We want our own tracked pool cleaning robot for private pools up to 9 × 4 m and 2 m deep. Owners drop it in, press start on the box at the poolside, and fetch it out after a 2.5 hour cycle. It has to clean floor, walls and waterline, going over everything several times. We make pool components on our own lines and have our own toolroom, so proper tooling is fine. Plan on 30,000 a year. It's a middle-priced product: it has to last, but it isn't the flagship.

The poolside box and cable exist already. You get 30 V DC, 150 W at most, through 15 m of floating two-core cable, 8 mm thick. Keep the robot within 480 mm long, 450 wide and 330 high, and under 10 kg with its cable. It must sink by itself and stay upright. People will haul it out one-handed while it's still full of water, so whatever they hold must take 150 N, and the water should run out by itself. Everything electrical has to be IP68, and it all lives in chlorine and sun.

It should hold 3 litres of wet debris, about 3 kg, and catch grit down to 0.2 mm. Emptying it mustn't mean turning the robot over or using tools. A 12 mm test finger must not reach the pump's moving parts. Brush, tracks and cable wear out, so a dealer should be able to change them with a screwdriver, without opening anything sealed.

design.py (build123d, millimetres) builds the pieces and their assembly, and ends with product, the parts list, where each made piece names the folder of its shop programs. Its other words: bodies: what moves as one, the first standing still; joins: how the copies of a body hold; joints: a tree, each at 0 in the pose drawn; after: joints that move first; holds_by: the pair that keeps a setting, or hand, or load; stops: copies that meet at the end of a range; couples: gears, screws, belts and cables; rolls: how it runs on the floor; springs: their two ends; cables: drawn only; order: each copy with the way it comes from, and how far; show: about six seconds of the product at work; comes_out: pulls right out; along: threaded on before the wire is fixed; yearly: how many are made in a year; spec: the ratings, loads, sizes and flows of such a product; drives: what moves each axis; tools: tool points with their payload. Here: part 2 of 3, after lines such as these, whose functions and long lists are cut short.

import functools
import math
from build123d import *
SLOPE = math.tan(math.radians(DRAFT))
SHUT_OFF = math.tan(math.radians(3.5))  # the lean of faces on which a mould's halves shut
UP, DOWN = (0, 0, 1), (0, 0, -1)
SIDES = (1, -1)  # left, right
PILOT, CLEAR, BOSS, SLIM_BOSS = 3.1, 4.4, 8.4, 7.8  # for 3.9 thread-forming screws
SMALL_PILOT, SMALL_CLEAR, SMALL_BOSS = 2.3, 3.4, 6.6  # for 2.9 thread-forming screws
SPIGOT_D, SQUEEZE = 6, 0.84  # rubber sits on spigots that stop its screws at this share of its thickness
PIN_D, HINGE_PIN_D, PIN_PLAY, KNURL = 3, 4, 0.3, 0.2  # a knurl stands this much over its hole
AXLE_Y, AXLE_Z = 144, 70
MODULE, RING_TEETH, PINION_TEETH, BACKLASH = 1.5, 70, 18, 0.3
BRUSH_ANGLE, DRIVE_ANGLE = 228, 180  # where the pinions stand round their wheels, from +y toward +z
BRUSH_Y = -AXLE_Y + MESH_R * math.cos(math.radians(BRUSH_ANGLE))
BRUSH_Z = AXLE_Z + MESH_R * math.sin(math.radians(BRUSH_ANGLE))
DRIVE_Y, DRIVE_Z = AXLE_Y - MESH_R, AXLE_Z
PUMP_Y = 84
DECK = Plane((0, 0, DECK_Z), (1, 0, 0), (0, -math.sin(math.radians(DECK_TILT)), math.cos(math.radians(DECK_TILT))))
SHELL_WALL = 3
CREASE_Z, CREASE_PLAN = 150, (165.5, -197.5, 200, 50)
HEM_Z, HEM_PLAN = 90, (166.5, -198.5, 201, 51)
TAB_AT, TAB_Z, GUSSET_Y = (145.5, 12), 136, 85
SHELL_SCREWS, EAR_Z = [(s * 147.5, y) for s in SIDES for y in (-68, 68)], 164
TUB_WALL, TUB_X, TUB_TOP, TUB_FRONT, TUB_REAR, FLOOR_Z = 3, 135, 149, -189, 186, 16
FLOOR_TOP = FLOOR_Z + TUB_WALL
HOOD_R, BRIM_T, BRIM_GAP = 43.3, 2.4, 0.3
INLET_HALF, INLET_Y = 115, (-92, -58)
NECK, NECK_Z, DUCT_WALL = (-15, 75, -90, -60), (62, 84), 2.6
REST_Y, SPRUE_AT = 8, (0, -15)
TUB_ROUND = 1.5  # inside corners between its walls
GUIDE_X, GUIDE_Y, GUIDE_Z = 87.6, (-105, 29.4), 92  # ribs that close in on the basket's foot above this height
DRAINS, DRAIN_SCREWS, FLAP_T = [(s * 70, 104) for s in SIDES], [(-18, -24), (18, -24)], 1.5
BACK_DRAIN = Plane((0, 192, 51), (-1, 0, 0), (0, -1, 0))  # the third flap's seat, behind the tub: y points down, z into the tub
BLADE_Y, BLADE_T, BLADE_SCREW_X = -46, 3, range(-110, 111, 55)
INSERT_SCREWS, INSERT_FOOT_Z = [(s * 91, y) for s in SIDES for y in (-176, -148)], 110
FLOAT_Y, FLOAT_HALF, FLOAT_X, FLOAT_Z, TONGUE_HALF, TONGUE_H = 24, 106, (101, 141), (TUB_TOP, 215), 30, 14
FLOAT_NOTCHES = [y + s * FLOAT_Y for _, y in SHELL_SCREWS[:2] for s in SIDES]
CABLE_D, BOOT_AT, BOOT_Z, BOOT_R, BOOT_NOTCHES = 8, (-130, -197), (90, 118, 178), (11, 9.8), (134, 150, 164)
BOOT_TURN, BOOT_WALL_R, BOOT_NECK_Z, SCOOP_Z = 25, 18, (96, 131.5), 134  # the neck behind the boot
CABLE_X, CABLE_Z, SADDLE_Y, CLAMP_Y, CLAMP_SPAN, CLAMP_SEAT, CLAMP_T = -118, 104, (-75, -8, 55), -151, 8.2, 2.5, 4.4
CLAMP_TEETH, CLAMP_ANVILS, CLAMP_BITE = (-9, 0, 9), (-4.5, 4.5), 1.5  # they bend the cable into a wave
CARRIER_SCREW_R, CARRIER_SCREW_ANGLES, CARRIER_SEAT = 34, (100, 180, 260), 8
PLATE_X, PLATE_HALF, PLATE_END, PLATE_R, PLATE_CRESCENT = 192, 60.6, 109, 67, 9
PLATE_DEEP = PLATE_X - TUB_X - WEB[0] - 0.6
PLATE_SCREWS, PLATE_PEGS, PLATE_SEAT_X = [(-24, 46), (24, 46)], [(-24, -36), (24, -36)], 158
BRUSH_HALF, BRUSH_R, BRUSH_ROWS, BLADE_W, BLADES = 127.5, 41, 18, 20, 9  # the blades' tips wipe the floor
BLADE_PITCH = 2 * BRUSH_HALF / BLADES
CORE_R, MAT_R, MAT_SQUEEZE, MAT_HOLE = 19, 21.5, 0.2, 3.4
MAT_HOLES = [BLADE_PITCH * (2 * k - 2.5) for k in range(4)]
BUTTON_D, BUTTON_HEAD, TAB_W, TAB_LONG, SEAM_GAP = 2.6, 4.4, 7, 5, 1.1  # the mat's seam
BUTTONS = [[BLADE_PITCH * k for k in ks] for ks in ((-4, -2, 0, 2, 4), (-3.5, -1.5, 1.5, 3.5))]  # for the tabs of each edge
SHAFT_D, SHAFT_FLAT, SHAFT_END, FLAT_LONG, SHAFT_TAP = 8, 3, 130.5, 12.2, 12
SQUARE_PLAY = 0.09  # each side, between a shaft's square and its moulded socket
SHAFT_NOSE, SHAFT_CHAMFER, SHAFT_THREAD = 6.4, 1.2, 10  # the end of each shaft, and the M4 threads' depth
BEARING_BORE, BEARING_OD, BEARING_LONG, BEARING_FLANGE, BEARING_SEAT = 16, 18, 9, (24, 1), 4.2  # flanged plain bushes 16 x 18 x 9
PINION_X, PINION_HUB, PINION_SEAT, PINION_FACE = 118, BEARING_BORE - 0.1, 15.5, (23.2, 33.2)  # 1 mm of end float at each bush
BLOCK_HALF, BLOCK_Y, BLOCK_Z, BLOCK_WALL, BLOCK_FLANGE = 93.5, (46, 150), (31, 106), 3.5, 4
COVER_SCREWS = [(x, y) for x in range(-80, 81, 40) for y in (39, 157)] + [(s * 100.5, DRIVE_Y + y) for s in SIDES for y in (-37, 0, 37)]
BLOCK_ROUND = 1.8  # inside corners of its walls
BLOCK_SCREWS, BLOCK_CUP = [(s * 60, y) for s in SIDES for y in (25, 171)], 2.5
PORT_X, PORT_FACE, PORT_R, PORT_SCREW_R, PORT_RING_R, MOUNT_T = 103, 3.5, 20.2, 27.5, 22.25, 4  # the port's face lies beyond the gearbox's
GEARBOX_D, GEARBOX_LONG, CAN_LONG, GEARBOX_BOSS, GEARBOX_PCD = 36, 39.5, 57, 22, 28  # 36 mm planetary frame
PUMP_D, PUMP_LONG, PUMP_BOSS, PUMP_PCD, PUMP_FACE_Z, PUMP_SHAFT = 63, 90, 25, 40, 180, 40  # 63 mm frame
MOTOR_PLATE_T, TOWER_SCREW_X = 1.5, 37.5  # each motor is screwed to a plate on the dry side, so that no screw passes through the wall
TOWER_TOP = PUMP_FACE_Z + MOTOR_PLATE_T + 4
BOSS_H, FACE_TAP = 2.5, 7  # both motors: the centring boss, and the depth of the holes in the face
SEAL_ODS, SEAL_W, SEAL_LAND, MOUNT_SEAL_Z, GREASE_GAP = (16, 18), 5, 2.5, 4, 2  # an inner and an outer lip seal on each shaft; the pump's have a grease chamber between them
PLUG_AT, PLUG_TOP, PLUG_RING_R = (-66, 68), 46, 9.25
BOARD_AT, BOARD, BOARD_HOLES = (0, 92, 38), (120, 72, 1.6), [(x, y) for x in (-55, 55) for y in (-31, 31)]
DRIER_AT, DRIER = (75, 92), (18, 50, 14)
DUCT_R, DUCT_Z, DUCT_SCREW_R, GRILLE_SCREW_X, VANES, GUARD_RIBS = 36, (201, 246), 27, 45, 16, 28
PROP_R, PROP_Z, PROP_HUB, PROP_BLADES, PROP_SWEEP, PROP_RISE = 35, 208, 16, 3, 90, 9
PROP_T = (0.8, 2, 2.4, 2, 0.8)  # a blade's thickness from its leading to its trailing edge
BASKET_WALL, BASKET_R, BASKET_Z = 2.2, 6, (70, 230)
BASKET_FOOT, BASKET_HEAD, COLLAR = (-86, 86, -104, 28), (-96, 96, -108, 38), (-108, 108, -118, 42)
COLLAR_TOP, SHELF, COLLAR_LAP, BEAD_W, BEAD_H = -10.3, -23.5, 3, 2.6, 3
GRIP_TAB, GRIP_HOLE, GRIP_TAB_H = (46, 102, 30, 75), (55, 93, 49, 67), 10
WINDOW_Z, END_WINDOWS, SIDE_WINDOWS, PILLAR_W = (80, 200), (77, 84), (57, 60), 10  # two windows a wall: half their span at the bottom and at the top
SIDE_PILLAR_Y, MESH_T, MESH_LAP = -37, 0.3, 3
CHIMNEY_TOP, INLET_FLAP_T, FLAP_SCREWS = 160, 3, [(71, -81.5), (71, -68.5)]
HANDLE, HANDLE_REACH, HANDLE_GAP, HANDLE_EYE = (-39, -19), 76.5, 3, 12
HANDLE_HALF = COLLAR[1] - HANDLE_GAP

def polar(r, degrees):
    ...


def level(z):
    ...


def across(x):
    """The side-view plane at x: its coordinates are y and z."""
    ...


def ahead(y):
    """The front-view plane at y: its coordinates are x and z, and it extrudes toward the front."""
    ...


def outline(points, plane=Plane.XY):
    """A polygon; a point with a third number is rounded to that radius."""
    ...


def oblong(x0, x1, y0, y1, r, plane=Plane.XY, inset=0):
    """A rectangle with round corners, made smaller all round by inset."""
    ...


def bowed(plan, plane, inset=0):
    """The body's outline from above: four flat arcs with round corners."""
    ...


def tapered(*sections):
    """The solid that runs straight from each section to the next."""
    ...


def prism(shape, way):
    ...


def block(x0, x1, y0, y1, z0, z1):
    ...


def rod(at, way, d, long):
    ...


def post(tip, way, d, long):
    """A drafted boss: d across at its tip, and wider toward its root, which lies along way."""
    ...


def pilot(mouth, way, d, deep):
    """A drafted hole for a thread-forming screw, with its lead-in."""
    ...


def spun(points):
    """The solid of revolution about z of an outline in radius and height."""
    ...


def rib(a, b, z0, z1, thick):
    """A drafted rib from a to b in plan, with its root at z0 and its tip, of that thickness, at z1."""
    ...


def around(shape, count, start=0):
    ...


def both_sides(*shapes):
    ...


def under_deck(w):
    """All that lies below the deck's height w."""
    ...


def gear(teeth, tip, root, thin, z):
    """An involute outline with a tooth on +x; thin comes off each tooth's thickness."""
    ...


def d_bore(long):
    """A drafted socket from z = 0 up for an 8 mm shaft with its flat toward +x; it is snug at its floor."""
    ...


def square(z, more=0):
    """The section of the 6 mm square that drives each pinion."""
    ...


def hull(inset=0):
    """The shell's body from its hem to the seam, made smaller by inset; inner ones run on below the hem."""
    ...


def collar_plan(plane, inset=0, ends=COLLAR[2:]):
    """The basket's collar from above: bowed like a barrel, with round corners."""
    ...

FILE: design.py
def plate_body(inset=0):
    """The side plate as a solid slab, between the wheels, with a crescent bevel toward each; its face lies on z = 0."""
    slab = tapered(oblong(-PLATE_END, PLATE_END, -PLATE_HALF, PLATE_HALF, 0, level(-PLATE_DEEP - inset), inset), oblong(-PLATE_END, PLATE_END, -PLATE_HALF, PLATE_HALF, 0, level(-inset), inset + 0.42))
    r, rise = PLATE_R + inset, 6
    circle = lambda x, radius, z: Face(Wire.make_circle(radius, Plane((x, 0, z))))
    bay = tapered(circle(AXLE_Y, r - 0.5, -50), circle(AXLE_Y, r, -rise - inset / 2), circle(AXLE_Y - PLATE_CRESCENT * (rise + 1) / rise, r + 0.5, 1 - inset / 2))
    return slab.cut(*both_sides(bay))


def horn_reliefs():
    """Open the narrow wedges at the plate's ends toward the wheels."""
    return both_sides(tapered(*(oblong(93, 125, -PLATE_HALF, PLATE_HALF, 0, level(z), 2.7 + (z + PLATE_DEEP) * SHUT_OFF) for z in (-PLATE_DEEP - 1, -10))))


def make_side_plate():
    seat = PLATE_SEAT_X - PLATE_X
    with BuildPart() as plate:
        add(plate_body())
        add(plate_body(2.6), mode=Mode.SUBTRACT)  # its long walls carry the track's runs, and their edges guide its horns
        add(horn_reliefs(), mode=Mode.SUBTRACT)
        add([post((x, y, seat), UP, 7.4, -seat - 1.5) for x, y in PLATE_SCREWS])
        add([rib((x - dx, y - dy), (x + dx, y + dy), -1.5, seat - 8, 1.3) for x, y in PLATE_PEGS for dx, dy in ((3.5, 0), (0, 3.5))])  # cross pegs
        add([rib((x, y), (x, math.copysign(PLATE_HALF - 1.5, y)), -1.5, -20, 1.3) for x, y in PLATE_SCREWS + PLATE_PEGS])
        add([pilot((x, y, seat), UP, PILOT, -seat - 2.6) for x, y in PLATE_SCREWS], mode=Mode.SUBTRACT)
    return plate.part


def shaft_hub():
    """The journal that pinions and the brush's idle end share: it takes a shaft's square, and a screw into the shaft's end."""
    low, r, deep = PINION_FACE[0], PINION_HUB / 2, SHAFT_END - PINION_X
    hub = spun([(0, 0), (r - 1.1, 0), (r - 0.5, 0.6), (r - 0.35, deep - 0.5), (r - 0.05, deep + 0.5), (r, deep + 3.5), (r, low + 1), (0, low + 1)])
    bores = [tapered(square(-0.1, 0.7), square(0.7, SQUARE_PLAY + 0.1), square(deep, SQUARE_PLAY)), rod((0, 0, 0), UP, CLEAR, 20),
             spun([(0, PINION_SEAT), (4.9, PINION_SEAT), (5, low + 2.6), (8.6, low + 2.6), (8.7, 40), (0, 40)])]
    return hub, bores


def make_pinion():
    (low, high), pitch = PINION_FACE, MODULE * PINION_TEETH / 2
    hub, bores = shaft_hub()
    with BuildPart() as pinion:
        loft([gear(PINION_TEETH, pitch + MODULE, pitch - 1.25 * MODULE, BACKLASH / 2, low), gear(PINION_TEETH, pitch + MODULE - 0.1, pitch - 1.25 * MODULE - 0.1, BACKLASH / 2 + 0.2, high)], ruled=True)
        add(hub)
        add(bores, mode=Mode.SUBTRACT)
    return pinion.part


def make_brush_journal():
    hub, bores = shaft_hub()
    with BuildPart() as journal:
        add(post((0, 0, PINION_FACE[0] + 6), DOWN, 23, 6))
        add(hub)
        add(bores, mode=Mode.SUBTRACT)
    return journal.part


def make_brush_shaft():
    """Square bar, which keys the core and both hubs."""
    nose, out = SHAFT_NOSE / 2, SHAFT_NOSE / 2 + SHAFT_CHAMFER
    with BuildPart() as shaft:
        extrude(square(-SHAFT_END), 2 * SHAFT_END)
        add(spun([(0, -SHAFT_END), (nose, -SHAFT_END), (out, SHAFT_CHAMFER - SHAFT_END), (out, SHAFT_END - SHAFT_CHAMFER), (nose, SHAFT_END), (0, SHAFT_END)]), mode=Mode.INTERSECT)
        with Locations(level(SHAFT_END), Plane((0, 0, -SHAFT_END), z_dir=DOWN)):
            Hole(2, SHAFT_TAP)  # M4
    return shaft.part


def make_brush_core():
    """A ribbed spool moulded over the shaft, with the mat's buttons toward +x. Notches in its discs let it flood from end to end."""
    half, r = PINION_X - 0.6, CORE_R - 0.1
    with BuildPart() as core:
        Cylinder(5.8, 2 * half)
        extrude(oblong(-r, r, -1.2, 1.2, 0, level(-half)), 2 * half)
        extrude(outline([(-1, -r), (1, -r), (1.3, 0), (1, r), (-1, r), (-1.3, 0)], level(-half)), 2 * half)
        disc = prism(outline([(-CORE_R - 1, -1), (0, -1.25), (CORE_R + 1, -1), (CORE_R + 1, 1), (0, 1.25), (-CORE_R - 1, 1)], across(-20)), (40, 0, 0)) & rod((0, 0, -2), UP, 2 * CORE_R, 4)
        notch = prism(outline([(4.2, 7), (9.8, 7), (10, 20), (4, 20)], level(-2)), (0, 0, 4))
        disc = disc.cut(*both_sides(notch, notch.mirror(Plane.XZ)))
        add([disc.moved(Location((0, 0, z))) for z in (1.25 - half, *(BLADE_PITCH * k for k in range(-3, 4)), half - 1.25)])
        button = spun([(0, 6), (BUTTON_D / 2, 6), (BUTTON_D / 2, MAT_R), (BUTTON_HEAD / 2, MAT_R), (BUTTON_HEAD / 2, MAT_R + 0.6), (BUTTON_D / 2, MAT_R + 1.6), (0, MAT_R + 1.6)])
        add([button.moved(Plane((0, 0, z), z_dir=(1, 0, 0)).location) for z in sum(BUTTONS, [])])
        add(make_brush_shaft(), mode=Mode.SUBTRACT)
    return core.part


def blade_spans(row):
    """From where to where the blades of a row stand along the brush; every second row is staggered."""
    middles = [BLADE_PITCH * (k - BLADES // 2 - row % 2 / 2) for k in range(BLADES + row % 2)]
    spans = [[z - BLADE_W / 2, z + BLADE_W / 2] for z in middles]
    spans[0][0], spans[-1][1] = -BRUSH_HALF, BRUSH_HALF
    return spans


def mat_blades(row):
    """One row of blades, standing toward +x."""
    section = lambda z: outline([(MAT_R - 1, -0.95), (BRUSH_R, -0.45), (BRUSH_R, 0.45), (MAT_R - 1, 0.95)], level(z))
    return [prism(section(a), (0, 0, b - a)) for a, b in blade_spans(row)]


def mat_holes():
    """The angle and the place of each hole that lets the air out of the core: a row of four behind every second row of blades."""
    return [(720 * n / BRUSH_ROWS, z * (-1) ** n) for n in range(1, BRUSH_ROWS // 2) for z in MAT_HOLES]


def mat_edge():
    """The line of the seam, as (round the brush, along it): the tabs of each edge reach into the other."""
    tabs = sorted((z, side) for side, places in zip((-1, 1), BUTTONS) for z in places)
    steps = [point for z, side in tabs for point in ((0, z - TAB_W / 2), (side * TAB_LONG, z - TAB_W / 2), (side * TAB_LONG, z + TAB_W / 2), (0, z + TAB_W / 2))]
    return [(0, -BRUSH_HALF - 1), *steps, (0, BRUSH_HALF + 1)]


def mat_seam():
    """The gap between the mat's two edges, toward +x."""
    line, g = mat_edge(), SEAM_GAP / 2
    gaps = [block(CORE_R - 2, MAT_R + 0.1, min(a[0], b[0]) - g, max(a[0], b[0]) + g, a[1] - g, b[1] + g) for a, b in zip(line, line[1:])]
    return gaps[0].fuse(*gaps[1:])


def make_brush_mat():
    """Wrapped round the core and buttoned at its seam, so that it can be changed in place."""
    # Moulded in its wrapped shape, not flat
    step = 360 / BRUSH_ROWS
    hole = lambda z, d: rod((CORE_R - 1, 0, z), (1, 0, 0), d, MAT_R - CORE_R + 1.2)
    with BuildPart() as mat:
        Cylinder(MAT_R, 2 * BRUSH_HALF)
        Cylinder(CORE_R - MAT_SQUEEZE, 2 * BRUSH_HALF, mode=Mode.SUBTRACT)  # pulled tight on the core
        add([blade.rotate(Axis.Z, step * (row + 0.5)) for row in range(BRUSH_ROWS) for blade in mat_blades(row)])
        add([hole(z, MAT_HOLE).rotate(Axis.Z, angle) for angle, z in mat_holes()], mode=Mode.SUBTRACT)
        add([mat_seam(), *(hole(z, BUTTON_D + 0.1) for z in sum(BUTTONS, []))], mode=Mode.SUBTRACT)
    return mat.part


def boot_bore(grow=0):
    """The cable's way through the boot: down its middle, then out through its neck, which points along +y."""
    r, top = CABLE_D / 2 + 0.1, BOOT_NECK_Z[1] - 3.5
    slot = outline([(-r, CABLE_Z - r - 1, r - 0.1), (r, CABLE_Z - r - 1, r - 0.1), (r, top, 3), (-r, top, 3)], ahead(0))
    return rod((0, 0, CABLE_Z + 4), UP, 2 * r, 100), prism(slot, (0, BOOT_WALL_R + 6 + grow, 0))


def boot_wall(play=0):
    """The chassis's wall behind the boot, with the slot into which the neck slides; drawn about the boot."""
    low, half = BOOT_NECK_Z[0] - play, 6.3 - play
    slot = outline([(-half, low, 5), (half, low, 5), (half + 0.6, TUB_TOP + 1), (-half - 0.6, TUB_TOP + 1)], ahead(BOOT_WALL_R - 5))
    return rib((-11.8, BOOT_WALL_R), (21, BOOT_WALL_R), BRUSH_Z + HOOD_R + 1, TUB_TOP, 2.2 + 2 * play) - prism(slot, (0, 10, 0))


def boot_notches(side):
    """The notches on the boot's front or back, which let it bend."""
    return [prism(oblong(side * 3, side * 16, z - 2.2, z + 2.2, 2, across(-15)), (30, 0, 0)).rotate(Axis.Z, BOOT_TURN) for z in BOOT_NOTCHES]


def make_boot():
    (low, joint, top), (foot, head), (r, tip) = BOOT_Z, BOOT_NECK_Z, BOOT_R
    neck = lambda half, bottom, y: outline([(-half, bottom, 6), (half, bottom, 6), (half, head), (-half, head)], ahead(y))
    with BuildPart() as boot:
        revolve(outline([(0, low), (4.5, low + 1, 3), (8.4, low + 15, 20), (r, joint - 0.6), (r - 0.6, joint), (r, joint + 0.6), (tip, top, 1.2), (0, top)], Plane.XZ), Axis.Z)
        add(boot_notches(1) + boot_notches(-1), mode=Mode.SUBTRACT)
        add([prism(neck(7.6, foot, 2), (0, BOOT_WALL_R - 2, 0)), prism(neck(10, foot - 3, BOOT_WALL_R), (0, 4.5, 0))])  # a grommet with its flange
        add(block(-6, 6, 12.5, 16, head - 1, SCOOP_Z))  # the shell holds it down here
        add([boot_wall(-0.15), *boot_bore()], mode=Mode.SUBTRACT)
    return boot.part


# ---------------------------------------------------------------- chassis

def hull_line(inset, top=TUB_TOP + 10):
    """The chassis's hood, floor and back as a line from the side, inset from its wet underside."""
    r, crown = HOOD_R + inset, BRUSH_Z + HOOD_R + inset
    return [(TUB_FRONT - 20, crown), (BRUSH_Y + r - 0.3, crown, r - 1), (BRUSH_Y + r + 0.5, FLOOR_Z + inset, 7 - inset), (TUB_REAR - 2 - inset, FLOOR_Z + inset, 24 - inset), (TUB_REAR - inset, top)]


def side_outline():
    """The chassis's side wall, with its cheek round the brush's bearing."""
    return [(TUB_FRONT, HEM_Z - 3), (TUB_FRONT + 1.5, FLOOR_Z, 21), *hull_line(0, TUB_TOP)[3:], (TUB_FRONT + 6.5, TUB_TOP), (TUB_FRONT + 5, HEM_Z - 3)]


def inlet(grow=0, under=2):
    """The inlet's water way: a wide slot that narrows to a neck, off centre so that the water swirls."""
    return tapered(oblong(-INLET_HALF, INLET_HALF, *INLET_Y, 6, level(FLOOR_Z - under), -grow - 0.2), oblong(-INLET_HALF, INLET_HALF, *INLET_Y, 6, level(FLOOR_TOP + 3 + grow), -grow),
                   oblong(*NECK, 6, level(NECK_Z[0] + grow), -grow - 0.3), oblong(*NECK, 6, level(NECK_Z[1] + (0 if grow > 2 else 2)), -grow))


def wheel_points():
    """Each wheel's axle, and the angle at which its pinion stands."""
    return [(-AXLE_Y, BRUSH_ANGLE), (AXLE_Y, DRIVE_ANGLE)]


def carrier_screws():
    return [(y + dy, AXLE_Z + dz) for y, turn in wheel_points() for dy, dz in (polar(CARRIER_SCREW_R, turn + a) for a in CARRIER_SCREW_ANGLES)]


def tongue(thick, more=0):
    """Drawn about the float's middle."""
    return rib((TUB_X - 1.2, -TONGUE_HALF), (TUB_X - 1.2, TONGUE_HALF), TUB_TOP - 1, TUB_TOP + TONGUE_H + more, thick)


def ear_pocket(y):
    return tapered(*(oblong(y - 5, y + 5, TUB_TOP - 6, EAR_Z - 3, 0, across(x), (SHELL_SCREWS[0][0] - x) * SLOPE) for x in (TUB_X, 170)))


def wall_x(z):
    """The inner face of the chassis's side wall at a height."""
    return TUB_X - TUB_WALL - 0.6 + 1.3 * (z - FLOOR_Z) / (TUB_TOP + 10 - FLOOR_Z)


def rubber_seats():
    """The screws that hold the floor blade and the drain flaps, each with the height at which its head stops."""
    return [(x, BLADE_Y, FLOOR_Z - BLADE_T * SQUEEZE) for x in BLADE_SCREW_X], [(x + dx, y + dy, FLOOR_Z - FLAP_T * SQUEEZE) for x, y in DRAINS for dx, dy in DRAIN_SCREWS]


def back_drain():
    """What the third drain adds to the tub's back wall, and what it takes away: its frame and bosses stand outside, where a slide forms them."""
    frame = lambda z, inset: oblong(-26.6, 26.6, -14.6, 17.6, 5.6, level(z), inset)
    window = lambda x, z, inset: oblong(x - 7, x + 7, -12, 15, 3, level(z), inset)
    seats = [(x, y, -FLAP_T * SQUEEZE) for x, y in DRAIN_SCREWS]
    added = [tapered(frame(0, 0), frame(9.6, -0.1)), *[post((x, y, 0), UP, 9, 8.5) for x, y in DRAIN_SCREWS], *[post(seat, UP, SPIGOT_D - 0.1, 3) for seat in seats]]
    taken = [*[tapered(window(x, -1, -0.1), window(x, 13, 0.05)) for x in (-17, 0, 17)], *[pilot(seat, UP, SMALL_PILOT, 10.3) for seat in seats]]
    return [[BACK_DRAIN.location * part for part in parts] for parts in (added, taken)]


BOOT_PLACE = Location((*BOOT_AT, 0), -BOOT_TURN)


def tab_slot():
    x, y = TAB_AT
    return block(x - 1.2, x + 1.2, y - 3.6, y + 3.6, TUB_TOP - BRIM_T - 0.1, TUB_TOP + 1)


def neck_lead_in():
    """What is taken from the top of the inlet's neck, so that the basket finds it."""
    top = NECK_Z[1]
    return block(NECK[0] - 9, NECK[1] + 9, NECK[2] - 9, NECK[3] + 9, top - 5, top + 1) - tapered(oblong(*NECK, 6, level(top - 5.5), -DUCT_WALL - 0.2), oblong(*NECK, 6, level(top + 1.5), -0.7))


def round_sides(room):
    """A room between the chassis's side walls, with the corners along those walls rounded."""
    ends = room.faces().sort_by(Axis.X)
    return room.solid().fillet(TUB_ROUND, [*ends[0].edges(), *ends[-1].edges()])

def make_chassis():
    inner = TUB_X - TUB_WALL
    with BuildPart() as tub:
        extrude(outline(side_outline(), across(-TUB_X)), 2 * TUB_X)
        room = outline([*hull_line(TUB_WALL), (TUB_FRONT - 20, TUB_TOP + 10)], across(-TUB_X))
        walls = outline([(s * wall_x(z), z) for s, z in ((-1, FLOOR_Z), (1, FLOOR_Z), (1, TUB_TOP + 10), (-1, TUB_TOP + 10))], ahead(-220))
        add(round_sides(prism(room, (2 * TUB_X, 0, 0)) & prism(walls, (0, 440, 0))), mode=Mode.SUBTRACT)
        bay = outline([*hull_line(0)[:2], (BRUSH_Y + HOOD_R + 0.6, 8), (TUB_FRONT - 20, 8)], across(-TUB_X))
        cheeks = outline([(-inner - 0.3, 0), (inner + 0.3, 0), (inner - 0.6, 90), (0.6 - inner, 90)], ahead(-220))
        add(round_sides(prism(bay, (2 * TUB_X, 0, 0)) & prism(cheeks, (0, 120, 0))), mode=Mode.SUBTRACT)
        hood, fit = BRUSH_Z + HOOD_R, SHELL_WALL + BRIM_GAP
        # The lip, the brim and two corner walls close the tub against the shell, so that the pump draws some four fifths of its water through the inlet.
        lip = tapered(bowed(HEM_PLAN, level(hood), fit), bowed(HEM_PLAN, level(HEM_Z + 1.5), fit + 0.1)) - prism(bowed(HEM_PLAN, level(hood + TUB_WALL), fit + 2.2), (0, 0, 9))
        add(lip & block(-inner - 1, inner + 1, -210, TUB_FRONT + 8, 0, TUB_TOP))
        under = outline([(-170, TUB_TOP), (-170, TUB_TOP - BRIM_T + 0.2), (-TUB_X, TUB_TOP - BRIM_T - 0.2, TUB_ROUND), (-TUB_X, TUB_TOP - 5), (-inner, TUB_TOP - 5), (-inner, TUB_TOP - BRIM_T - 0.2),
                         (inner, TUB_TOP - BRIM_T - 0.2), (inner, TUB_TOP - 5), (TUB_X, TUB_TOP - 5), (TUB_X, TUB_TOP - BRIM_T - 0.2, TUB_ROUND), (170, TUB_TOP - BRIM_T + 0.2), (170, TUB_TOP)], ahead(-210))
        brim = prism(bowed(CREASE_PLAN, level(TUB_TOP), fit), (0, 0, -6)) & prism(under, (0, 420, 0))
        add(brim - block(-inner - 1, inner + 1, -210, TUB_REAR - 2, 0, 200))
        add(prism(outline([(-210, HEM_Z + 1.5), (BOOT_AT[1] + 17, HEM_Z + 1.5), (BOOT_AT[1] + 18.2, TUB_TOP + 1), (-210, TUB_TOP + 1)], across(-170)), (45, 0, 0)), mode=Mode.SUBTRACT)  # room for the boot
        add([BOOT_PLACE * boot_wall(), rib((107, -189.5), (inner + 1.5, -181), hood + 1, TUB_TOP, 1.7)])
        add(inlet(DUCT_WALL, -1) - neck_lead_in())
        fillet([e for e in tub.edges(Select.NEW) if abs(e.center().Z - FLOOR_TOP) < 0.01], TUB_ROUND)
        add(Solid.make_cone(4, 4.6, BLADE_T * SQUEEZE + 0.5, Plane((*SPRUE_AT, FLOOR_Z - BLADE_T * SQUEEZE))))  # the sprue's stub
        foot, front = FLOOR_TOP - 1, GUIDE_Y[0]
        for y in SADDLE_Y:  # stiffen the sides, carry the cable and guide the basket
            end = [(-CABLE_X - 8, CABLE_Z + 6), (-CABLE_X - 9, foot)] if y > BASKET_FOOT[3] else [(-CABLE_X - 6, CABLE_Z + 6), (GUIDE_X + 19, 124), (GUIDE_X + 16, 124), (GUIDE_X + 0.7, GUIDE_Z), (GUIDE_X, foot)]
            notch = prism(oblong(-CABLE_X - 4.1, -CABLE_X + 4.1, CABLE_Z - 4.1, 130, 4, ahead(y - 3)), (0, 6, 0))
            add(both_sides(guide([(inner + 1.5, foot), (inner + 1.5, CABLE_Z + 6), *end], ahead(y), 1.3) - notch))
        add(both_sides(guide([(front, foot), (front - 0.7, GUIDE_Z), (front - 28, 140), (front - 30.5, 140), (front - 32, foot)], across(60), 1.3) - prism(bay, (2 * TUB_X, 0, 0))))
        add(inlet(), mode=Mode.SUBTRACT)
        add(rib((-80, REST_Y), (80, REST_Y), FLOOR_TOP - 1, BASKET_Z[0], 1.6))  # the basket rests on it
        add([rib((x, REST_Y - 5), (x, REST_Y + 9), FLOOR_TOP - 1, BASKET_Z[0], 1.4) for x in (-40, 40, -77, 77)])
        surface = lambda y: BRUSH_Z + math.sqrt((HOOD_R + 1.5) ** 2 - max(y - BRUSH_Y + 4, 0) ** 2)
        bosses = [(x, y, INSERT_FOOT_Z, surface(y) - 4 * (y > -160)) for x, y in INSERT_SCREWS]
        bosses += [(CABLE_X + s * CLAMP_SPAN, CLAMP_Y, CABLE_Z + CLAMP_SEAT, surface(CLAMP_Y) - 3) for s in SIDES] + [(x, y, BLOCK_Z[0], FLOOR_TOP - 1) for x, y in BLOCK_SCREWS]
        add([post((x, y, top), DOWN, SLIM_BOSS, top - foot) - prism(bay, (2 * TUB_X, 0, 0)) for x, y, top, foot in bosses])
        anvils = [rib((CABLE_X - 5, CLAMP_Y + y), (CABLE_X + 5, CLAMP_Y + y), hood - 6, CABLE_Z - CABLE_D / 2 + CLAMP_BITE, 1.8) for y in CLAMP_ANVILS]
        add([anvil - prism(bay, (2 * TUB_X, 0, 0)) for anvil in anvils])
        add([pilot((x, y, top), DOWN, PILOT, top - foot - (1 if top - foot > 9 else -3)) for x, y, top, foot in bosses], mode=Mode.SUBTRACT)
        for x, y, seat in sum(rubber_seats(), []):
            add([post((x, y, seat), UP, SPIGOT_D - 0.1, 3), post((x, y, seat + 11.9), DOWN, SMALL_BOSS, 8.5)])
            add(pilot((x, y, seat), UP, SMALL_PILOT, 10.3), mode=Mode.SUBTRACT)
        add([prism(oblong(x + dx - 7, x + dx + 7, y - 15, y + 15, 3, level(FLOOR_Z - 1)), (0, 0, 5)) for x, y in DRAINS for dx in (-17, 0, 17)], mode=Mode.SUBTRACT)
        for parts, mode in zip(back_drain(), (Mode.ADD, Mode.SUBTRACT)):
            add(parts, mode=mode)
        out, back = (1, 0, 0), (-1, 0, 0)
        added = [post((TUB_X + CARRIER_SEAT, y, z), back, BOSS, CARRIER_SEAT + 1) for y, z in carrier_screws()]
        added += [post((PLATE_SEAT_X + 2, y, AXLE_Z + z), back, 10.6, PLATE_SEAT_X + 3 - TUB_X) for y, z in PLATE_SCREWS + PLATE_PEGS]
        taken = [pilot((TUB_X + CARRIER_SEAT, y, z), back, PILOT, 12) for y, z in carrier_screws()]
        taken += [post((inner - 2, y, AXLE_Z + z), out, CLEAR, 40) + rod((PLATE_SEAT_X, y, AXLE_Z + z), out, 7.6, 3) for y, z in PLATE_SCREWS]
        taken += [post((TUB_X, y, AXLE_Z + z), out, 7.1, 26) for y, z in PLATE_PEGS]
        taken += [rod((inner - 2, y, z), out, 22, 8) for y, z in ((BRUSH_Y, BRUSH_Z), (DRIVE_Y, DRIVE_Z))]
        for x, y in SHELL_SCREWS[:2]:  # pockets for the shell's screws, which the shell closes
            ear = tapered(oblong(TUB_X - 2.2, 170, y - 7.8, y + 7.8, 0, level(TUB_TOP - 1)), oblong(TUB_X - 2, 170, y - 7.6, y + 7.6, 0, level(EAR_Z)))
            added.append(ear & hull(fit + 0.1))
            taken += [ear_pocket(y), rod((x, y, EAR_Z - 4), UP, CLEAR, 5)]
        gusset = lambda y: tapered(oblong(y - 0.9, y + 0.9, 118, TUB_TOP - 1, 0, across(TUB_X - 1)), oblong(y - 0.7, y + 0.7, TUB_TOP - 5, TUB_TOP - 1, 0, across(TUB_X + 17)))
        added += [gusset(s * GUSSET_Y + dy) for s in SIDES for dy in (-2.5, 2.5)]
        taken.append(tab_slot())
        add(both_sides(*added, Location((0, FLOAT_Y, 0)) * tongue(1.8)))
        add(both_sides(*taken), mode=Mode.SUBTRACT)
    return tub.part


def make_floor_blade():
    with BuildPart() as blade:
        extrude(outline([(7, 0), (7, -BLADE_T), (-5.8, -BLADE_T, 0.6), (-6.6, -14), (-7.8, -14), (-8.1, 0)], across(-INLET_HALF - 10)), 2 * INLET_HALF + 20)
        with Locations(*[(x, 0, 0) for x in BLADE_SCREW_X]):
            Hole(SPIGOT_D / 2, 4)
    return blade.part


def drain_flap_shape():
    return oblong(-30, 30, DRAIN_SCREWS[0][1] - 7, 21, 5), DRAIN_SCREWS


def inlet_flap_shape():
    return oblong(NECK[0] - 1, NECK[1] + 3, NECK[2] - 1, NECK[3] + 1, 5), FLAP_SCREWS


def rubber_flap(shape, holes, thick):
    with BuildPart() as flap:
        extrude(shape, thick)
        with Locations(*holes):
            Hole(SPIGOT_D / 2, thick + 1)
    return flap.part


def make_drain_flap():
    """Sucked shut while the pump runs; the water pushes it open when the robot is lifted out."""
    return rubber_flap(*drain_flap_shape(), FLAP_T)


def make_inlet_flap():
    """The flow bends it up; it falls shut and keeps the dirt in when the pump stops."""
    return rubber_flap(*inlet_flap_shape(), INLET_FLAP_T)


def float_notches():
    """Round the chassis's screw pockets, whichever side the float stands on."""
    section = lambda y, z: oblong(TUB_X - 2.5, TUB_X + 12.5, y - 8.5, y + 8.5, 0, level(z), (z - EAR_Z) * SHUT_OFF)
    return [tapered(section(y, FLOAT_Z[0] - 1), section(y, EAR_Z + 0.5)) for y in FLOAT_NOTCHES]


def make_float():
    """Pushed onto the tongue on the chassis's side wall. The pair leaves the robot about half a kilogram heavy in water, and keeps it upright."""
    (x0, x1), (low, high) = FLOAT_X, FLOAT_Z
    with BuildPart() as foam:
        loft([oblong(x0, x1, -FLOAT_HALF, FLOAT_HALF, 5, level(low)), oblong(x0, x1 - 3, -FLOAT_HALF, FLOAT_HALF, 5, level(high), 1.6)], ruled=True)
        extrude(outline([(x0 - 1, high - 21), (x0 + 17, high + 1), (x0 - 1, high + 1)], ahead(FLOAT_HALF + 1)), 2 * FLOAT_HALF + 2, mode=Mode.SUBTRACT)  # leads the basket in
        add(tongue(1.5, 0.5), mode=Mode.SUBTRACT)
        add(float_notches(), mode=Mode.SUBTRACT)
    return foam.part


def make_cable_clamp():
    """A bar whose three teeth press the cable between the chassis's two anvils; drawn about the cable, which runs along y."""
    half = CLAMP_TEETH[-1] + 1
    with BuildPart() as clamp:
        extrude(oblong(-CLAMP_SPAN - 4.5, CLAMP_SPAN + 4.5, -half, half, 4, level(CLAMP_SEAT)), CLAMP_T)
        add([rod((0, a + 1, 0), (0, 1, 0), CABLE_D + 1, b - a - 2) for a, b in zip(CLAMP_TEETH, CLAMP_TEETH[1:])], mode=Mode.SUBTRACT)
        add([rod((s * CLAMP_SPAN, 0, 0), UP, CLEAR, 9) for s in SIDES], mode=Mode.SUBTRACT)
    return clamp.part


# ---------------------------------------------------------------- motor block and pump

def block_plan(z, inset=0):
    return oblong(-BLOCK_HALF, BLOCK_HALF, *BLOCK_Y, 12, level(z), inset)


def block_room(wall=BLOCK_WALL):
    """The housing with its tower, less wall all round. The tower has a lobe each side for the screws of the pump's plate."""
    (low, high), r, lobe = BLOCK_Z, PUMP_D / 2 + 0.5 + BLOCK_WALL - wall, 5 + BLOCK_WALL - wall
    top = TOWER_TOP - wall * 4 / BLOCK_WALL
    box = tapered(block_plan(low - bool(wall), wall), block_plan(high - wall, wall + 0.8))
    box = box.fillet(BLOCK_ROUND + (0 if wall else 1), box.faces().sort_by(Axis.Z)[-1].edges())
    lobes = tapered(*(oblong(-TOWER_SCREW_X - lobe, TOWER_SCREW_X + lobe, PUMP_Y - lobe, PUMP_Y + lobe, lobe - 0.5, level(z), (z - top) * SLOPE) for z in (high - 6, top)))
    return box + post((0, PUMP_Y, top), DOWN, 2 * r, top - high + 6) + lobes


def port_screws():
    return [polar(PORT_SCREW_R, a) for a in (45, 135, 225, 315)]


def duct_screws():
    return [polar(DUCT_SCREW_R, a) for a in (0, 90, 180, 270)]


def face_screws(circle):
    return [polar(circle / 2, a) for a in (45, 135, 225, 315)]


def seal_pocket(z, gap=0):
    """The stepped seat of two lip seals, from z up: each has a shoulder, a straight H8 land and a lead-in."""
    (inner, outer), step = (d / 2 for d in SEAL_ODS), z + SEAL_W + gap
    seat = lambda r, low: [(r, low), (r, low + SEAL_LAND), (r + 0.04, low + SEAL_W - 0.6)]
    return spun([(0, z - 8), (5, z - 8), (5, z), *seat(inner, z), (inner + 0.3, step), *seat(outer, step), (outer + 0.4, step + SEAL_W + 0.8), (outer + 0.4, step + SEAL_W + 2), (0, step + SEAL_W + 2)])


def port_bore():
    """The left port: eight ribs carry the gearbox, and their ends are the shoulder for its plate."""
    bore = post((0, 0, -16), UP, 2 * PORT_R - 0.3, 16 + PORT_FACE) + Solid.make_cone(PORT_R - 0.1, PORT_R + 0.35, 0.5, level(PORT_FACE - 0.5))
    land = tapered(oblong(GEARBOX_D / 2 + 0.03, PORT_R + 1, -1.3, 1.3, 0, level(-17)), oblong(GEARBOX_D / 2 + 0.2, PORT_R + 1, -1.1, 1.1, 0, level(-0.6)), oblong(GEARBOX_D / 2 + 0.6, PORT_R + 1, -1.1, 1.1, 0))
    return bore.cut(*around(land, 8)).moved(across(PORT_X).location * Location((DRIVE_Y, DRIVE_Z)))


def guide(points, plane, thick):
    """A drafted rib that leads the basket down onto its seat: an outline on an upright plane, thinnest at its top."""
    low, high = min(p[1] for p in points), max(p[1] for p in points)
    wedge = tapered(*(oblong(-200, 200, -thick / 2, thick / 2, 0, Plane(plane.origin + Vector(0, 0, z), plane.x_dir, UP), (z - high) * SLOPE) for z in (low - 1, high + 1)))
    return prism(outline(points, plane.offset(-5)), plane.z_dir * 10) & wedge


def make_housing():
    (low, high), back, face = BLOCK_Z, (-1, 0, 0), PORT_X + PORT_FACE
    roof, tower_r = PUMP_FACE_Z + MOTOR_PLATE_T, PUMP_D / 2 + BLOCK_WALL
    with BuildPart() as housing:
        add(block_room(0))
        loft([block_plan(low, -12), block_plan(low + BLOCK_FLANGE, -11.9)], ruled=True)
        fillet([e for e in housing.edges(Select.NEW) if abs(e.center().Z - low - BLOCK_FLANGE) < 0.01], BLOCK_ROUND)
        ears = [(x - 7, x + 7, y + math.copysign(14, PUMP_Y - y), y - math.copysign(6, PUMP_Y - y)) for x, y in BLOCK_SCREWS]
        add([tapered(oblong(*ear, 5, level(low)), oblong(*ear, 5, level(low + BLOCK_FLANGE), 0.1)) for ear in ears])
        for (x, y), play in zip(BLOCK_SCREWS[::2], (0, 0.3)):  # a round and a long cup locate it on the chassis's front bosses
            cup = lambda z, r: oblong(x - r - play, x + r + play, y - r, y + r, r - 0.05, level(z))
            add(tapered(cup(low - BLOCK_CUP, 5.7), cup(low + 1, 5.8)) - tapered(cup(low - BLOCK_CUP - 0.1, SLIM_BOSS / 2 + 0.7), cup(low - 1.5, SLIM_BOSS / 2 + 0.08), cup(low, SLIM_BOSS / 2 + 0.05)))
        add([post((x, y, low + 13), DOWN, SLIM_BOSS, 10) for x, y in COVER_SCREWS if y != DRIVE_Y])
        x, _ = max(COVER_SCREWS)
        add(both_sides(tapered(*(oblong(DRIVE_Y - half, DRIVE_Y + half, low + 3, low + 9 + half, 0, across(at)) for at, half in ((BLOCK_HALF - 1, 3.5), (x + 3.5, 3.35))))))  # the boss under each port
        port = post((face, DRIVE_Y, DRIVE_Z), back, 2 * PORT_R + 8, 15.5).fuse(*[post((face, DRIVE_Y + y, DRIVE_Z + z), back, SMALL_BOSS + 0.8, 15.5) for y, z in port_screws()])
        add(both_sides(port))
        add(both_sides(guide([(GUIDE_Y[1], low), (GUIDE_Y[1] + 0.7, GUIDE_Z), (PUMP_Y - 31, 140), (PUMP_Y - 31, low)], across(14), 1.4)))
        seal_top = TOWER_TOP + 2 * SEAL_W + GREASE_GAP + 0.8
        add(post((0, PUMP_Y, seal_top), DOWN, SEAL_ODS[1] + 5, seal_top - TOWER_TOP + 1))
        add([post((x, PUMP_Y + y, TOWER_TOP + 2), DOWN, 13, 3) for x, y in face_screws(PUMP_PCD)])  # over the heads of the motor's screws
        add([post((s * TOWER_SCREW_X, PUMP_Y, roof + 11.5), DOWN, SLIM_BOSS, 9) for s in SIDES])
        add([post((x, PUMP_Y + y, DUCT_Z[0]), DOWN, SMALL_BOSS, DUCT_Z[0] - TOWER_TOP + 1) for x, y in duct_screws()])
        for k in range(GUARD_RIBS):  # slots that narrow to 5 mm keep even a small child's finger from the propeller
            (x0, y0), (x1, y1), under_foot = polar(DUCT_SCREW_R + 2.2, 360 * k / GUARD_RIBS), polar(tower_r, 360 * k / GUARD_RIBS), k % (GUARD_RIBS // 4) == 0
            add(rib((x0, PUMP_Y + y0), (x1, PUMP_Y + y1), TOWER_TOP - 0.5, DUCT_Z[0] + (-0.2 if under_foot else 2.8), 1.6))
        add(block_room(), mode=Mode.SUBTRACT)
        add(both_sides(port_bore(), *[pilot((face, DRIVE_Y + y, DRIVE_Z + z), back, SMALL_PILOT, 12) for y, z in port_screws()]), mode=Mode.SUBTRACT)
        add([seal_pocket(TOWER_TOP, GREASE_GAP).moved(Location((0, PUMP_Y, 0))), rod((0, PUMP_Y, PUMP_FACE_Z), UP, PUMP_BOSS + 0.2, BOSS_H + 0.2)], mode=Mode.SUBTRACT)
        add([post((x, PUMP_Y + y, roof + 3.4), DOWN, 8.6, 4) for x, y in face_screws(PUMP_PCD)] + [pilot((s * TOWER_SCREW_X, PUMP_Y, roof), UP, PILOT, 9) for s in SIDES], mode=Mode.SUBTRACT)
        add([pilot((x, PUMP_Y + y, DUCT_Z[0]), DOWN, SMALL_PILOT, 14) for x, y in duct_screws()], mode=Mode.SUBTRACT)
        add([pilot((x, y, low), UP, PILOT, 10.5) for x, y in COVER_SCREWS] + [rod((x, y, low - 1), UP, CLEAR, 6) for x, y in BLOCK_SCREWS], mode=Mode.SUBTRACT)
        add(rod((*PLUG_AT, high - 5), UP, 16.2, 6), mode=Mode.SUBTRACT)  # M16 panel socket
    return housing.part


def make_cover():
    top, thick = BLOCK_Z[0], 4
    holes = [(BOARD_AT[0] + x, BOARD_AT[1] + y) for x, y in BOARD_HOLES]
    with BuildPart() as cover:
        loft([block_plan(top - thick, -11.9), block_plan(top - 2, -12), block_plan(top, -12)], ruled=True)
        add([rib((x, BLOCK_Y[0]), (x, BLOCK_Y[1]), top - 3, top - 8, 2) for x in range(-75, 76, 30)] + [rib((s * 75, DRIVE_Y + y), (s * BLOCK_HALF, DRIVE_Y + y), top - 3, top - 8, 2) for s in SIDES for y in (-37, 0, 37)])
        add(tapered(block_plan(top - 3, -1.6), block_plan(top - 9, -1.5)) - tapered(block_plan(top - 2, 1), block_plan(top - 10, 0.9)))  # stiffens the floor of the groove
        add(tapered(block_plan(top - 1, BLOCK_WALL + 0.2), block_plan(top + 3, BLOCK_WALL + 0.5)) - tapered(block_plan(top - 2, BLOCK_WALL + 2.3), block_plan(top + 4, BLOCK_WALL + 2.1)))  # locates in the housing
        add(prism(block_plan(top - 2.35, -1.6), (0, 0, 3)) - prism(block_plan(top - 3, 2.4), (0, 0, 5)), mode=Mode.SUBTRACT)  # groove for a 3 mm O-ring
        add([post((x, y, BOARD_AT[2]), DOWN, SMALL_BOSS, 8) for x, y in holes])
        (x, y), (wide, long, _) = DRIER_AT, DRIER
        pocket = lambda z, inset: oblong(x - wide / 2, x + wide / 2, y - long / 2, y + long / 2, 3, level(z), inset)
        add(tapered(pocket(top - 1, -1.7), pocket(top + 9, -1.5)) - tapered(pocket(top - 2, 0.3), pocket(top + 10, 0.1)))  # grips the desiccant
        add([pilot((x, y, BOARD_AT[2]), DOWN, SMALL_PILOT, 8.6) for x, y in holes] + [rod((x, y, top - 5), UP, CLEAR, 6) for x, y in COVER_SCREWS], mode=Mode.SUBTRACT)
    return cover.part


def make_motor_mount():
    """Closes a port of the housing, and clamps the gearbox's plate; the gearbox's face lies on z = 0. Blind pockets key the heads of the gearbox's screws."""
    top, dish, tube = PORT_FACE + MOUNT_T, MOTOR_PLATE_T + 4.6, MOUNT_SEAL_Z + 2 * SEAL_W + 0.8
    groove = [(PORT_RING_R + dr, PORT_FACE + dz) for dr, dz in ((-1.7, -1), (1.7, -1), (1.6, 1.95), (-1.6, 1.95))]
    with BuildPart() as mount:
        add(post((0, 0, top), DOWN, 2 * PORT_RING_R + 7.5, MOUNT_T).fuse(*[post((x, y, top), DOWN, 9, MOUNT_T) for x, y in port_screws()]))
        revolve(outline([(0, MOTOR_PLATE_T), (PORT_R - 0.6, MOTOR_PLATE_T), (PORT_R - 0.1, MOTOR_PLATE_T + 0.5), (PORT_R - 0.08, PORT_FACE + 1), (0, PORT_FACE + 1)], Plane.XZ), Axis.Z)  # spigot
        add(Solid.make_cone(18.4, 20, top - dish + 0.1, level(dish)), mode=Mode.SUBTRACT)
        add(post((0, 0, tube), DOWN, SEAL_ODS[1] + 4.4, tube - dish + 1))
        add(around(prism(oblong(SEAL_ODS[1] / 2 + 0.5, PORT_R + 1, -4.2, 4.2, 0, level(dish - 0.1)), (0, 0, top - dish + 0.1)), 4, 45))  # over the pockets
        revolve(outline(groove, Plane.XZ), Axis.Z, mode=Mode.SUBTRACT)  # for a 2.5 mm O-ring
        add([seal_pocket(MOUNT_SEAL_Z), rod((0, 0, 0), UP, GEARBOX_BOSS + 0.2, BOSS_H + 0.2)], mode=Mode.SUBTRACT)
        add(around(prism(oblong(9.8, GEARBOX_PCD / 2 + 3, -2.9, 2.9, 1.5), (0, 0, MOTOR_PLATE_T + 2.6)), 4, 45), mode=Mode.SUBTRACT)
        add([rod((x, y, 0), UP, SMALL_CLEAR, top + 1) for x, y in port_screws()], mode=Mode.SUBTRACT)
    return mount.part


def gearbox_plate_holes():
    return [(0, 0, GEARBOX_BOSS + 0.1), *((x, y, 3.2) for x, y in face_screws(GEARBOX_PCD))]


def pump_plate_holes():
    return [(0, 0, PUMP_BOSS + 0.1), *((x, y, 4.3) for x, y in face_screws(PUMP_PCD)), *((s * TOWER_SCREW_X, 0, CLEAR) for s in SIDES)]


def pump_plate_corners():
    quarter = [(TOWER_SCREW_X + 4.6, 4.6, 4), (30.5, 4.6, 1.5), (22, 21, 8)]
    half = quarter + [(-x, y, r) for x, y, r in reversed(quarter)]
    return half + [(-x, -y, r) for x, y, r in half]


def make_gearbox_plate():
    with BuildPart() as plate:
        Cylinder(PORT_R - 0.2, MOTOR_PLATE_T, align=(Align.CENTER, Align.CENTER, Align.MIN))
        add([rod((x, y, 0), UP, d, MOTOR_PLATE_T) for x, y, d in gearbox_plate_holes()], mode=Mode.SUBTRACT)
    return plate.part


def make_pump_plate():
    with BuildPart() as plate:
        extrude(outline(pump_plate_corners()), MOTOR_PLATE_T)
        add([rod((x, y, 0), UP, d, MOTOR_PLATE_T) for x, y, d in pump_plate_holes()], mode=Mode.SUBTRACT)
    return plate.part


def make_duct():
    low, high = DUCT_Z
    with BuildPart() as duct:
        revolve(outline([(DUCT_R + 0.8, low + 3), (DUCT_R + 2.45, low + 3), (DUCT_R + 2.9, high), (DUCT_R + 0.45, high), (DUCT_R, low + 4.5)], Plane.XZ), Axis.Z)
        add(around(prism(oblong(DUCT_SCREW_R - 4, DUCT_R + 2.1, -4, 4, 1.5, level(low)), (0, 0, 3)) + block(DUCT_R - 1, DUCT_R + 1.2, -3.9, 3.9, low + 2, low + 5), 4))  # feet
        add(both_sides(post((GRILLE_SCREW_X, 0, high - 10), UP, SMALL_BOSS, 10), rib((DUCT_R + 1.5, 0), (GRILLE_SCREW_X - 2, 0), high, high - 10, 2)))
        add([rod((x, y, low - 1), UP, SMALL_CLEAR, 5) for x, y in duct_screws()] + [pilot((s * GRILLE_SCREW_X, 0, high), DOWN, SMALL_PILOT, 8.5) for s in SIDES], mode=Mode.SUBTRACT)
    return duct.part


def make_grille():
    """Its flange lies on z = 0."""
    deep, top = 16, 2.5
    with BuildPart() as grille:
        revolve(outline([(DUCT_R - 1.4, -deep), (DUCT_R - 0.1, -deep), (DUCT_R + 0.25, 0), (DUCT_R + 4, 0), (DUCT_R + 4, top), (DUCT_R - 1.7, top)], Plane.XZ), Axis.Z)
        revolve(outline([(0, top - 2), (6, top - 2), (6.2, -deep), (7.8, -deep), (8, top), (0, top)], Plane.XZ), Axis.Z)
        add(around(rib((7.2, 0), (DUCT_R - 0.8, 0), top, 1 - deep, 1.2), VANES, 180 / VANES))  # take the swirl out of the jet
        add(around(rib((19, 0), (DUCT_R - 0.8, 0), top, 1 - deep, 1.2), VANES))  # short vanes between them keep a small child's finger out
        revolve(outline([(18.4, top), (19.6, top), (19.5, -2), (18.5, -2)], Plane.XZ), Axis.Z)  # ties the short vanes' tips
        add(both_sides(prism(oblong(DUCT_R + 1, GRILLE_SCREW_X + 4, -4, 4, 3.5), (0, 0, top))))
        add([rod((s * GRILLE_SCREW_X, 0, -1), UP, SMALL_CLEAR, 5) for s in SIDES], mode=Mode.SUBTRACT)
    return grille.part


def blade_line(more=0):
    """Angles and heights along a blade's middle, and more degrees beyond each edge: a left-hand helix, which lifts the water as it turns anticlockwise seen from above."""
    sweeps = [(PROP_SWEEP + 2 * more) * k / 4 - more for k in range(5)]
    return [(-sweep, (PROP_HUB - PROP_RISE) / 2 + PROP_RISE * sweep / PROP_SWEEP) for sweep in sweeps]


def blade():
    corners = lambda t: [(6.5, -t / 2), (PROP_R, -t / 2), (PROP_R, t / 2), (6.5, t / 2)]
    return Solid.make_loft([Wire.make_polygon([(*polar(r, angle), z + h) for r, h in corners(t)]) for (angle, z), t in zip(blade_line(), PROP_T)])


def make_propeller():
    high, seat = PROP_HUB, PUMP_FACE_Z + PUMP_SHAFT - PROP_Z
    with BuildPart() as propeller:
        add(post((0, 0, high), DOWN, 15.4, high))
        add(around(blade(), PROP_BLADES))
        add([d_bore(seat), rod((0, 0, 0), UP, CLEAR, 20)], mode=Mode.SUBTRACT)
    return propeller.part


def make_board():
    long, wide, thick = BOARD
    with BuildPart() as board:
        extrude(oblong(-long / 2, long / 2, -wide / 2, wide / 2, 0), thick)
        with Locations(*BOARD_HOLES):
            Hole(1.6, 2)
    return board.part


# ---------------------------------------------------------------- filter basket

def basket_body(inset=0):
    low, high = BASKET_Z
    section = lambda z: oblong(*(a + (b - a) * (z - low) / (high - low) for a, b in zip(BASKET_FOOT, BASKET_HEAD)), BASKET_R, level(z), inset)
    return tapered(section(low + inset), section(high + 30))


def basket_collar(inset=0):
    return tapered(collar_plan(level(210), inset + 0.5), collar_plan(level(260), inset - 0.1)) - under_deck(SHELF - BASKET_WALL + inset)


def collar_bead():
    """The rolled edge round the top of the collar, narrower at the rear, where it passes the pump's grille."""
    ends = (COLLAR[2], COLLAR[3] - 2)
    with BuildPart() as bead:
        loft([collar_plan(level(220), 0.3 - BEAD_W, ends), collar_plan(level(260), -0.1 - BEAD_W, ends)], ruled=True)
        add(under_deck(COLLAR_TOP) - under_deck(COLLAR_TOP - BEAD_H), mode=Mode.INTERSECT)
        fillet(bead.faces().filter_by(DECK).sort_by(Axis.Z)[-1].edges(), BEAD_H * 0.6)
    return bead.part


def grip_tab():
    """The left finger grip behind the collar: a tray, open below, with a hole for two fingers."""
    top, low = COLLAR_TOP - 0.5, COLLAR_TOP - GRIP_TAB_H
    upright = lambda size, r, inset: tapered(oblong(*size, r, level(230), inset + 0.2), oblong(*size, r, level(255), inset - 0.1))
    with BuildPart() as tab:
        add(upright(GRIP_TAB, 11, 0) & under_deck(top) - under_deck(low))
        add(tapered(oblong(*GRIP_HOLE, 6, level(230), 0.15), oblong(*GRIP_HOLE, 6, level(255), -0.15)), mode=Mode.SUBTRACT)
        fillet(tab.faces().filter_by(DECK).sort_by(Axis.Z)[-1].edges(), 1.5)
        add(tapered(oblong(*GRIP_TAB, 11, level(230), 2), oblong(*GRIP_TAB, 11, level(255), 2.3)) & under_deck(top - 2.6), mode=Mode.SUBTRACT)
    return tab.part


def basket_faces():
    """The planes of the basket's front, back, left and right, each with y up its slope and its normal outward."""
    (low, high), planes = BASKET_Z, []
    for k, way in ((2, (0, -1, 0)), (3, (0, 1, 0)), (1, (1, 0, 0)), (0, (-1, 0, 0))):
        way, foot, lean = Vector(way), abs(BASKET_FOOT[k]), (abs(BASKET_HEAD[k]) - abs(BASKET_FOOT[k])) / (high - low)
        middle = Vector(0, SIDE_PILLAR_Y * abs(way.X), sum(WINDOW_Z) / 2)
        planes.append(Plane(middle + way * (foot + lean * (middle.Z - low)), Vector(UP).cross(way), way - Vector(0, 0, lean)))
    return planes


def basket_windows(out=1):
    """For each wall, its two windows as prisms that run level through it."""
    half, post_half, sides = (WINDOW_Z[1] - WINDOW_Z[0]) / 2, PILLAR_W / 2, []
    for plane, (low, high) in zip(basket_faces(), (END_WINDOWS, END_WINDOWS, SIDE_WINDOWS, SIDE_WINDOWS)):
        way = Vector(plane.z_dir.X, plane.z_dir.Y).normalized()
        corners = [(post_half, -half), (low, -half), (high, half), (post_half, half)]
        sides.append([prism(outline([(s * u, v, 3) for u, v in corners], plane.offset(-BASKET_WALL - 1)), way * (BASKET_WALL + 1 + out)) for s in SIDES])
    return sides


def chimney(grow=0):
    """The room inside the basket's inlet: a socket for the chassis's neck, with a flared mouth, and a riser above it."""
    gap, step, low = DUCT_WALL + 0.6 + grow, NECK_Z[1] + grow, BASKET_Z[0]
    mouth = [oblong(*NECK, 6, level(low + 1), -gap - 1.6)] if grow > 2 else [oblong(*NECK, 6, level(low - 1), -gap - 2.6)]
    socket = tapered(*mouth, oblong(*NECK, 6, level(low + 4 + grow / 2), -gap - 0.1), oblong(*NECK, 6, level(step), -gap + 0.2))
    return socket + tapered(oblong(*NECK, 6, level(step - 1), -grow), oblong(*NECK, 6, level(CHIMNEY_TOP - BASKET_WALL + grow), 0.9 - grow))


def chimney_mouth():
    return prism(oblong(NECK[0] + 2, NECK[1] - 10, NECK[2] + 2, NECK[3] - 2, 4, level(CHIMNEY_TOP - 5)), (0, 0, 6))


def flap_seats():
    return [(x, y, CHIMNEY_TOP + INLET_FLAP_T * SQUEEZE) for x, y in FLAP_SCREWS]


def handle_axis():
    return DECK.from_local_coords((0, *HANDLE))


def make_basket():
    with BuildPart() as basket:
        add([basket_body(), basket_collar()])
        add(under_deck(COLLAR_TOP), mode=Mode.INTERSECT)
        add([collar_bead(), *both_sides(grip_tab())])
        add([basket_body(BASKET_WALL), basket_collar(BASKET_WALL)], mode=Mode.SUBTRACT)
        add(chimney(BASKET_WALL))
        add([chimney(), chimney_mouth()], mode=Mode.SUBTRACT)
        for x, y, seat in flap_seats():
            add([post((x, y, seat), DOWN, SPIGOT_D - 0.1, 3), post((x, y, seat - 13), UP, SMALL_BOSS, 9.5)])
            add(pilot((x, y, seat), DOWN, SMALL_PILOT, 11), mode=Mode.SUBTRACT)
        half = [(PILLAR_W / 2 - 0.2, 0.2), (PILLAR_W / 2 - 0.5, -0.9), (1.6, -1), (0.6, -3.8)]
        stiffener = prism(outline([(s * u, v - BASKET_WALL) for s in SIDES for u, v in half[::s]], ahead(-68.5)), (0, 139, 0))
        add([face.location * stiffener for face in basket_faces()])  # behind each pillar, against the suction on a clogged mesh
        add([window for side in basket_windows() for window in side] + mesh_panels(), mode=Mode.SUBTRACT)
        add(both_sides(rod(handle_axis() + Vector(COLLAR[1] - 3.5, 0, 0), (1, 0, 0), PIN_D + PIN_PLAY, 5)), mode=Mode.SUBTRACT)
    return basket.part

def mesh_corners(windows):
    (low, high), half = (u + MESH_LAP for u in windows), (WINDOW_Z[1] - WINDOW_Z[0]) / 2 + MESH_LAP
    return [(-low, -half, 3), (low, -half, 3), (high, half, 3), (-high, half, 3)]


def mesh_panel(windows):
    # Woven polyester mesh of 150 micron, drawn as a plain sheet
    with BuildPart() as panel:
        extrude(outline(mesh_corners(windows)), MESH_T)
    return panel.part


def make_end_mesh():
    return mesh_panel(END_WINDOWS)


def make_side_mesh():
    return mesh_panel(SIDE_WINDOWS)


def mesh_places():
    """The mesh lies on the mould's core and the basket is moulded over it, so that the frame backs it against the flow and the ribs lock it in."""
    return [face.offset(-BASKET_WALL).location for face in basket_faces()]


def mesh_panels():
    return [place * mesh_panel(windows) for place, windows in zip(mesh_places(), (END_WINDOWS, END_WINDOWS, SIDE_WINDOWS, SIDE_WINDOWS))]


def make_handle():
    """A bail of T section, drawn about its pivot and folded toward the front."""
    r, wide = HANDLE[1] - SHELF, 16
    loop = lambda z, inset: collar_plan(level(z), HANDLE_GAP + inset, (-HANDLE_REACH - HANDLE_GAP, HANDLE_REACH + HANDLE_GAP))
    with BuildPart() as handle:
        loft([loop(-r, 0.1), loop(0, 0), loop(r, 0.1)], ruled=True)
        loft([loop(-r - 1, 2.9), loop(-1.4, 3), loop(-1.3, wide), loop(1.3, wide), loop(1.4, 3), loop(r + 1, 2.9)], ruled=True, mode=Mode.SUBTRACT)
        add(block(-110, 110, 0, 90, -9, 9), mode=Mode.SUBTRACT)
        add(both_sides(rod((HANDLE_HALF - HANDLE_EYE, 0, 0), (1, 0, 0), 2 * r - 0.4, HANDLE_EYE + 0.2)))
        add(both_sides(rod((HANDLE_HALF - HANDLE_EYE + 1, 0, 0), (1, 0, 0), PIN_D, HANDLE_EYE)), mode=Mode.SUBTRACT)
    return handle.part


# ---------------------------------------------------------------- bought parts

def pan_screw(d, long, head, high, point):
    """The head bears on z = 0."""
    with BuildPart() as screw:
        revolve(outline([(0, -long), (d / 2 - point[0], -long), (d / 2, point[1] - long), (d / 2, 0), (head / 2, 0), (head / 2, high, high / 2), (0, high)], Plane.XZ), Axis.Z)
        add(around(prism(outline([(-d * 0.55, high + 0.1), (0, high * 0.3), (d * 0.55, high + 0.1)], ahead(-d / 9)), (0, d / 4.5, 0)), 4)[:2], mode=Mode.SUBTRACT)
    return screw.part


@functools.cache
def make_tapping_screw(d, long):
    return pan_screw(d, long, 1.9 * d, 0.83 * d, (0.4 * d, 0.8 * d))


@functools.cache
def make_machine_screw(d, long):
    return pan_screw(d, long, *{3: (5.6, 2.4), 4: (8, 3.1)}[d], (0.11 * d, 0.12 * d))


def make_flange_screw():
    with BuildPart() as screw:
        add(pan_screw(2.9, 9.5, 5.5, 3, (1.2, 2.3)))
        Cylinder(5, 0.8, align=(Align.CENTER, Align.CENTER, Align.MIN))
    return screw.part


def ridges(d, count, z):
    """The section of a pin where a knurl or grooves have raised it."""
    with BuildSketch(level(z)) as section:
        Circle(d / 2)
        with PolarLocations((d + KNURL) / 2 - 0.25, count):
            Circle(0.25)
    return section.sketch


def make_knurled_pin(d, long, knurled):
    """Its knurled end, which goes in last, lies on z = 0."""
    with BuildPart() as pin:
        Cylinder(d / 2, long, align=(Align.CENTER, Align.CENTER, Align.MIN))
        chamfer(pin.edges().group_by(Axis.Z)[-1], 0.4)
        extrude(ridges(d, 12, 0), knurled)
    return pin.part


def make_clevis_pin():
    """ISO 2341 A, 4 x 40; the head bears on z = 0."""
    r = HINGE_PIN_D / 2
    with BuildPart() as pin:
        revolve(outline([(0, -40), (r - 0.6, -40), (r, -39), (r, 0), (3, 0), (3, 0.5), (2.5, 1), (0, 1)], Plane.XZ), Axis.Z)
    return pin.part


def make_grooved_pin():
    """ISO 8746, 3 x 12; the head bears on z = 0."""
    with BuildPart() as pin:
        revolve(outline([(0, -12), (1.15, -12), (1.5, -11.1), (1.5, 0), (2.6, 0), (2.5, 1.8, 1.6), (0, 1.8)], Plane.XZ), Axis.Z)
        extrude(ridges(PIN_D, 6, 0), -11)
    return pin.part


def make_seal(d):
    r, out = SHAFT_D / 2, d / 2 + 0.08  # its rubber case is oversize, and its lip undersize
    with BuildPart() as seal:
        revolve(outline([(r + 1.1, 0), (out - 0.3, 0), (out, 0.5), (out, SEAL_W), (out - 1.1, SEAL_W), (out - 1.1, 1.4), (r + 1.5, 1.4), (r + 1.8, 4.4), (r + 1, 4.7), (r - 0.15, 3.6), (r + 1, 1.4)], Plane.XZ), Axis.Z)
    return seal.part


def make_o_ring(r, cord):
    with BuildPart() as ring:
        Torus(r, cord / 2)
    return ring.part


def make_bearing():
    """Its flange bears on z = 0."""
    (flange, thick), r, out = BEARING_FLANGE, BEARING_BORE / 2 + 0.02, BEARING_OD / 2 + 0.025
    low = thick - BEARING_LONG
    with BuildPart() as bush:
        revolve(outline([(r, low), (out - 0.4, low), (out, low + 0.8), (out, 0), (flange / 2, 0), (flange / 2, thick), (r + 0.4, thick), (r, thick - 0.4)], Plane.XZ), Axis.Z)
    return bush.part


def make_cover_ring():
    with BuildPart() as ring:
        path = block_plan(0, 0.4).wire()
        with BuildSketch(Plane(path @ 0, z_dir=path % 0)):
            Circle(1.5)
        sweep(path=path)
    return ring.part
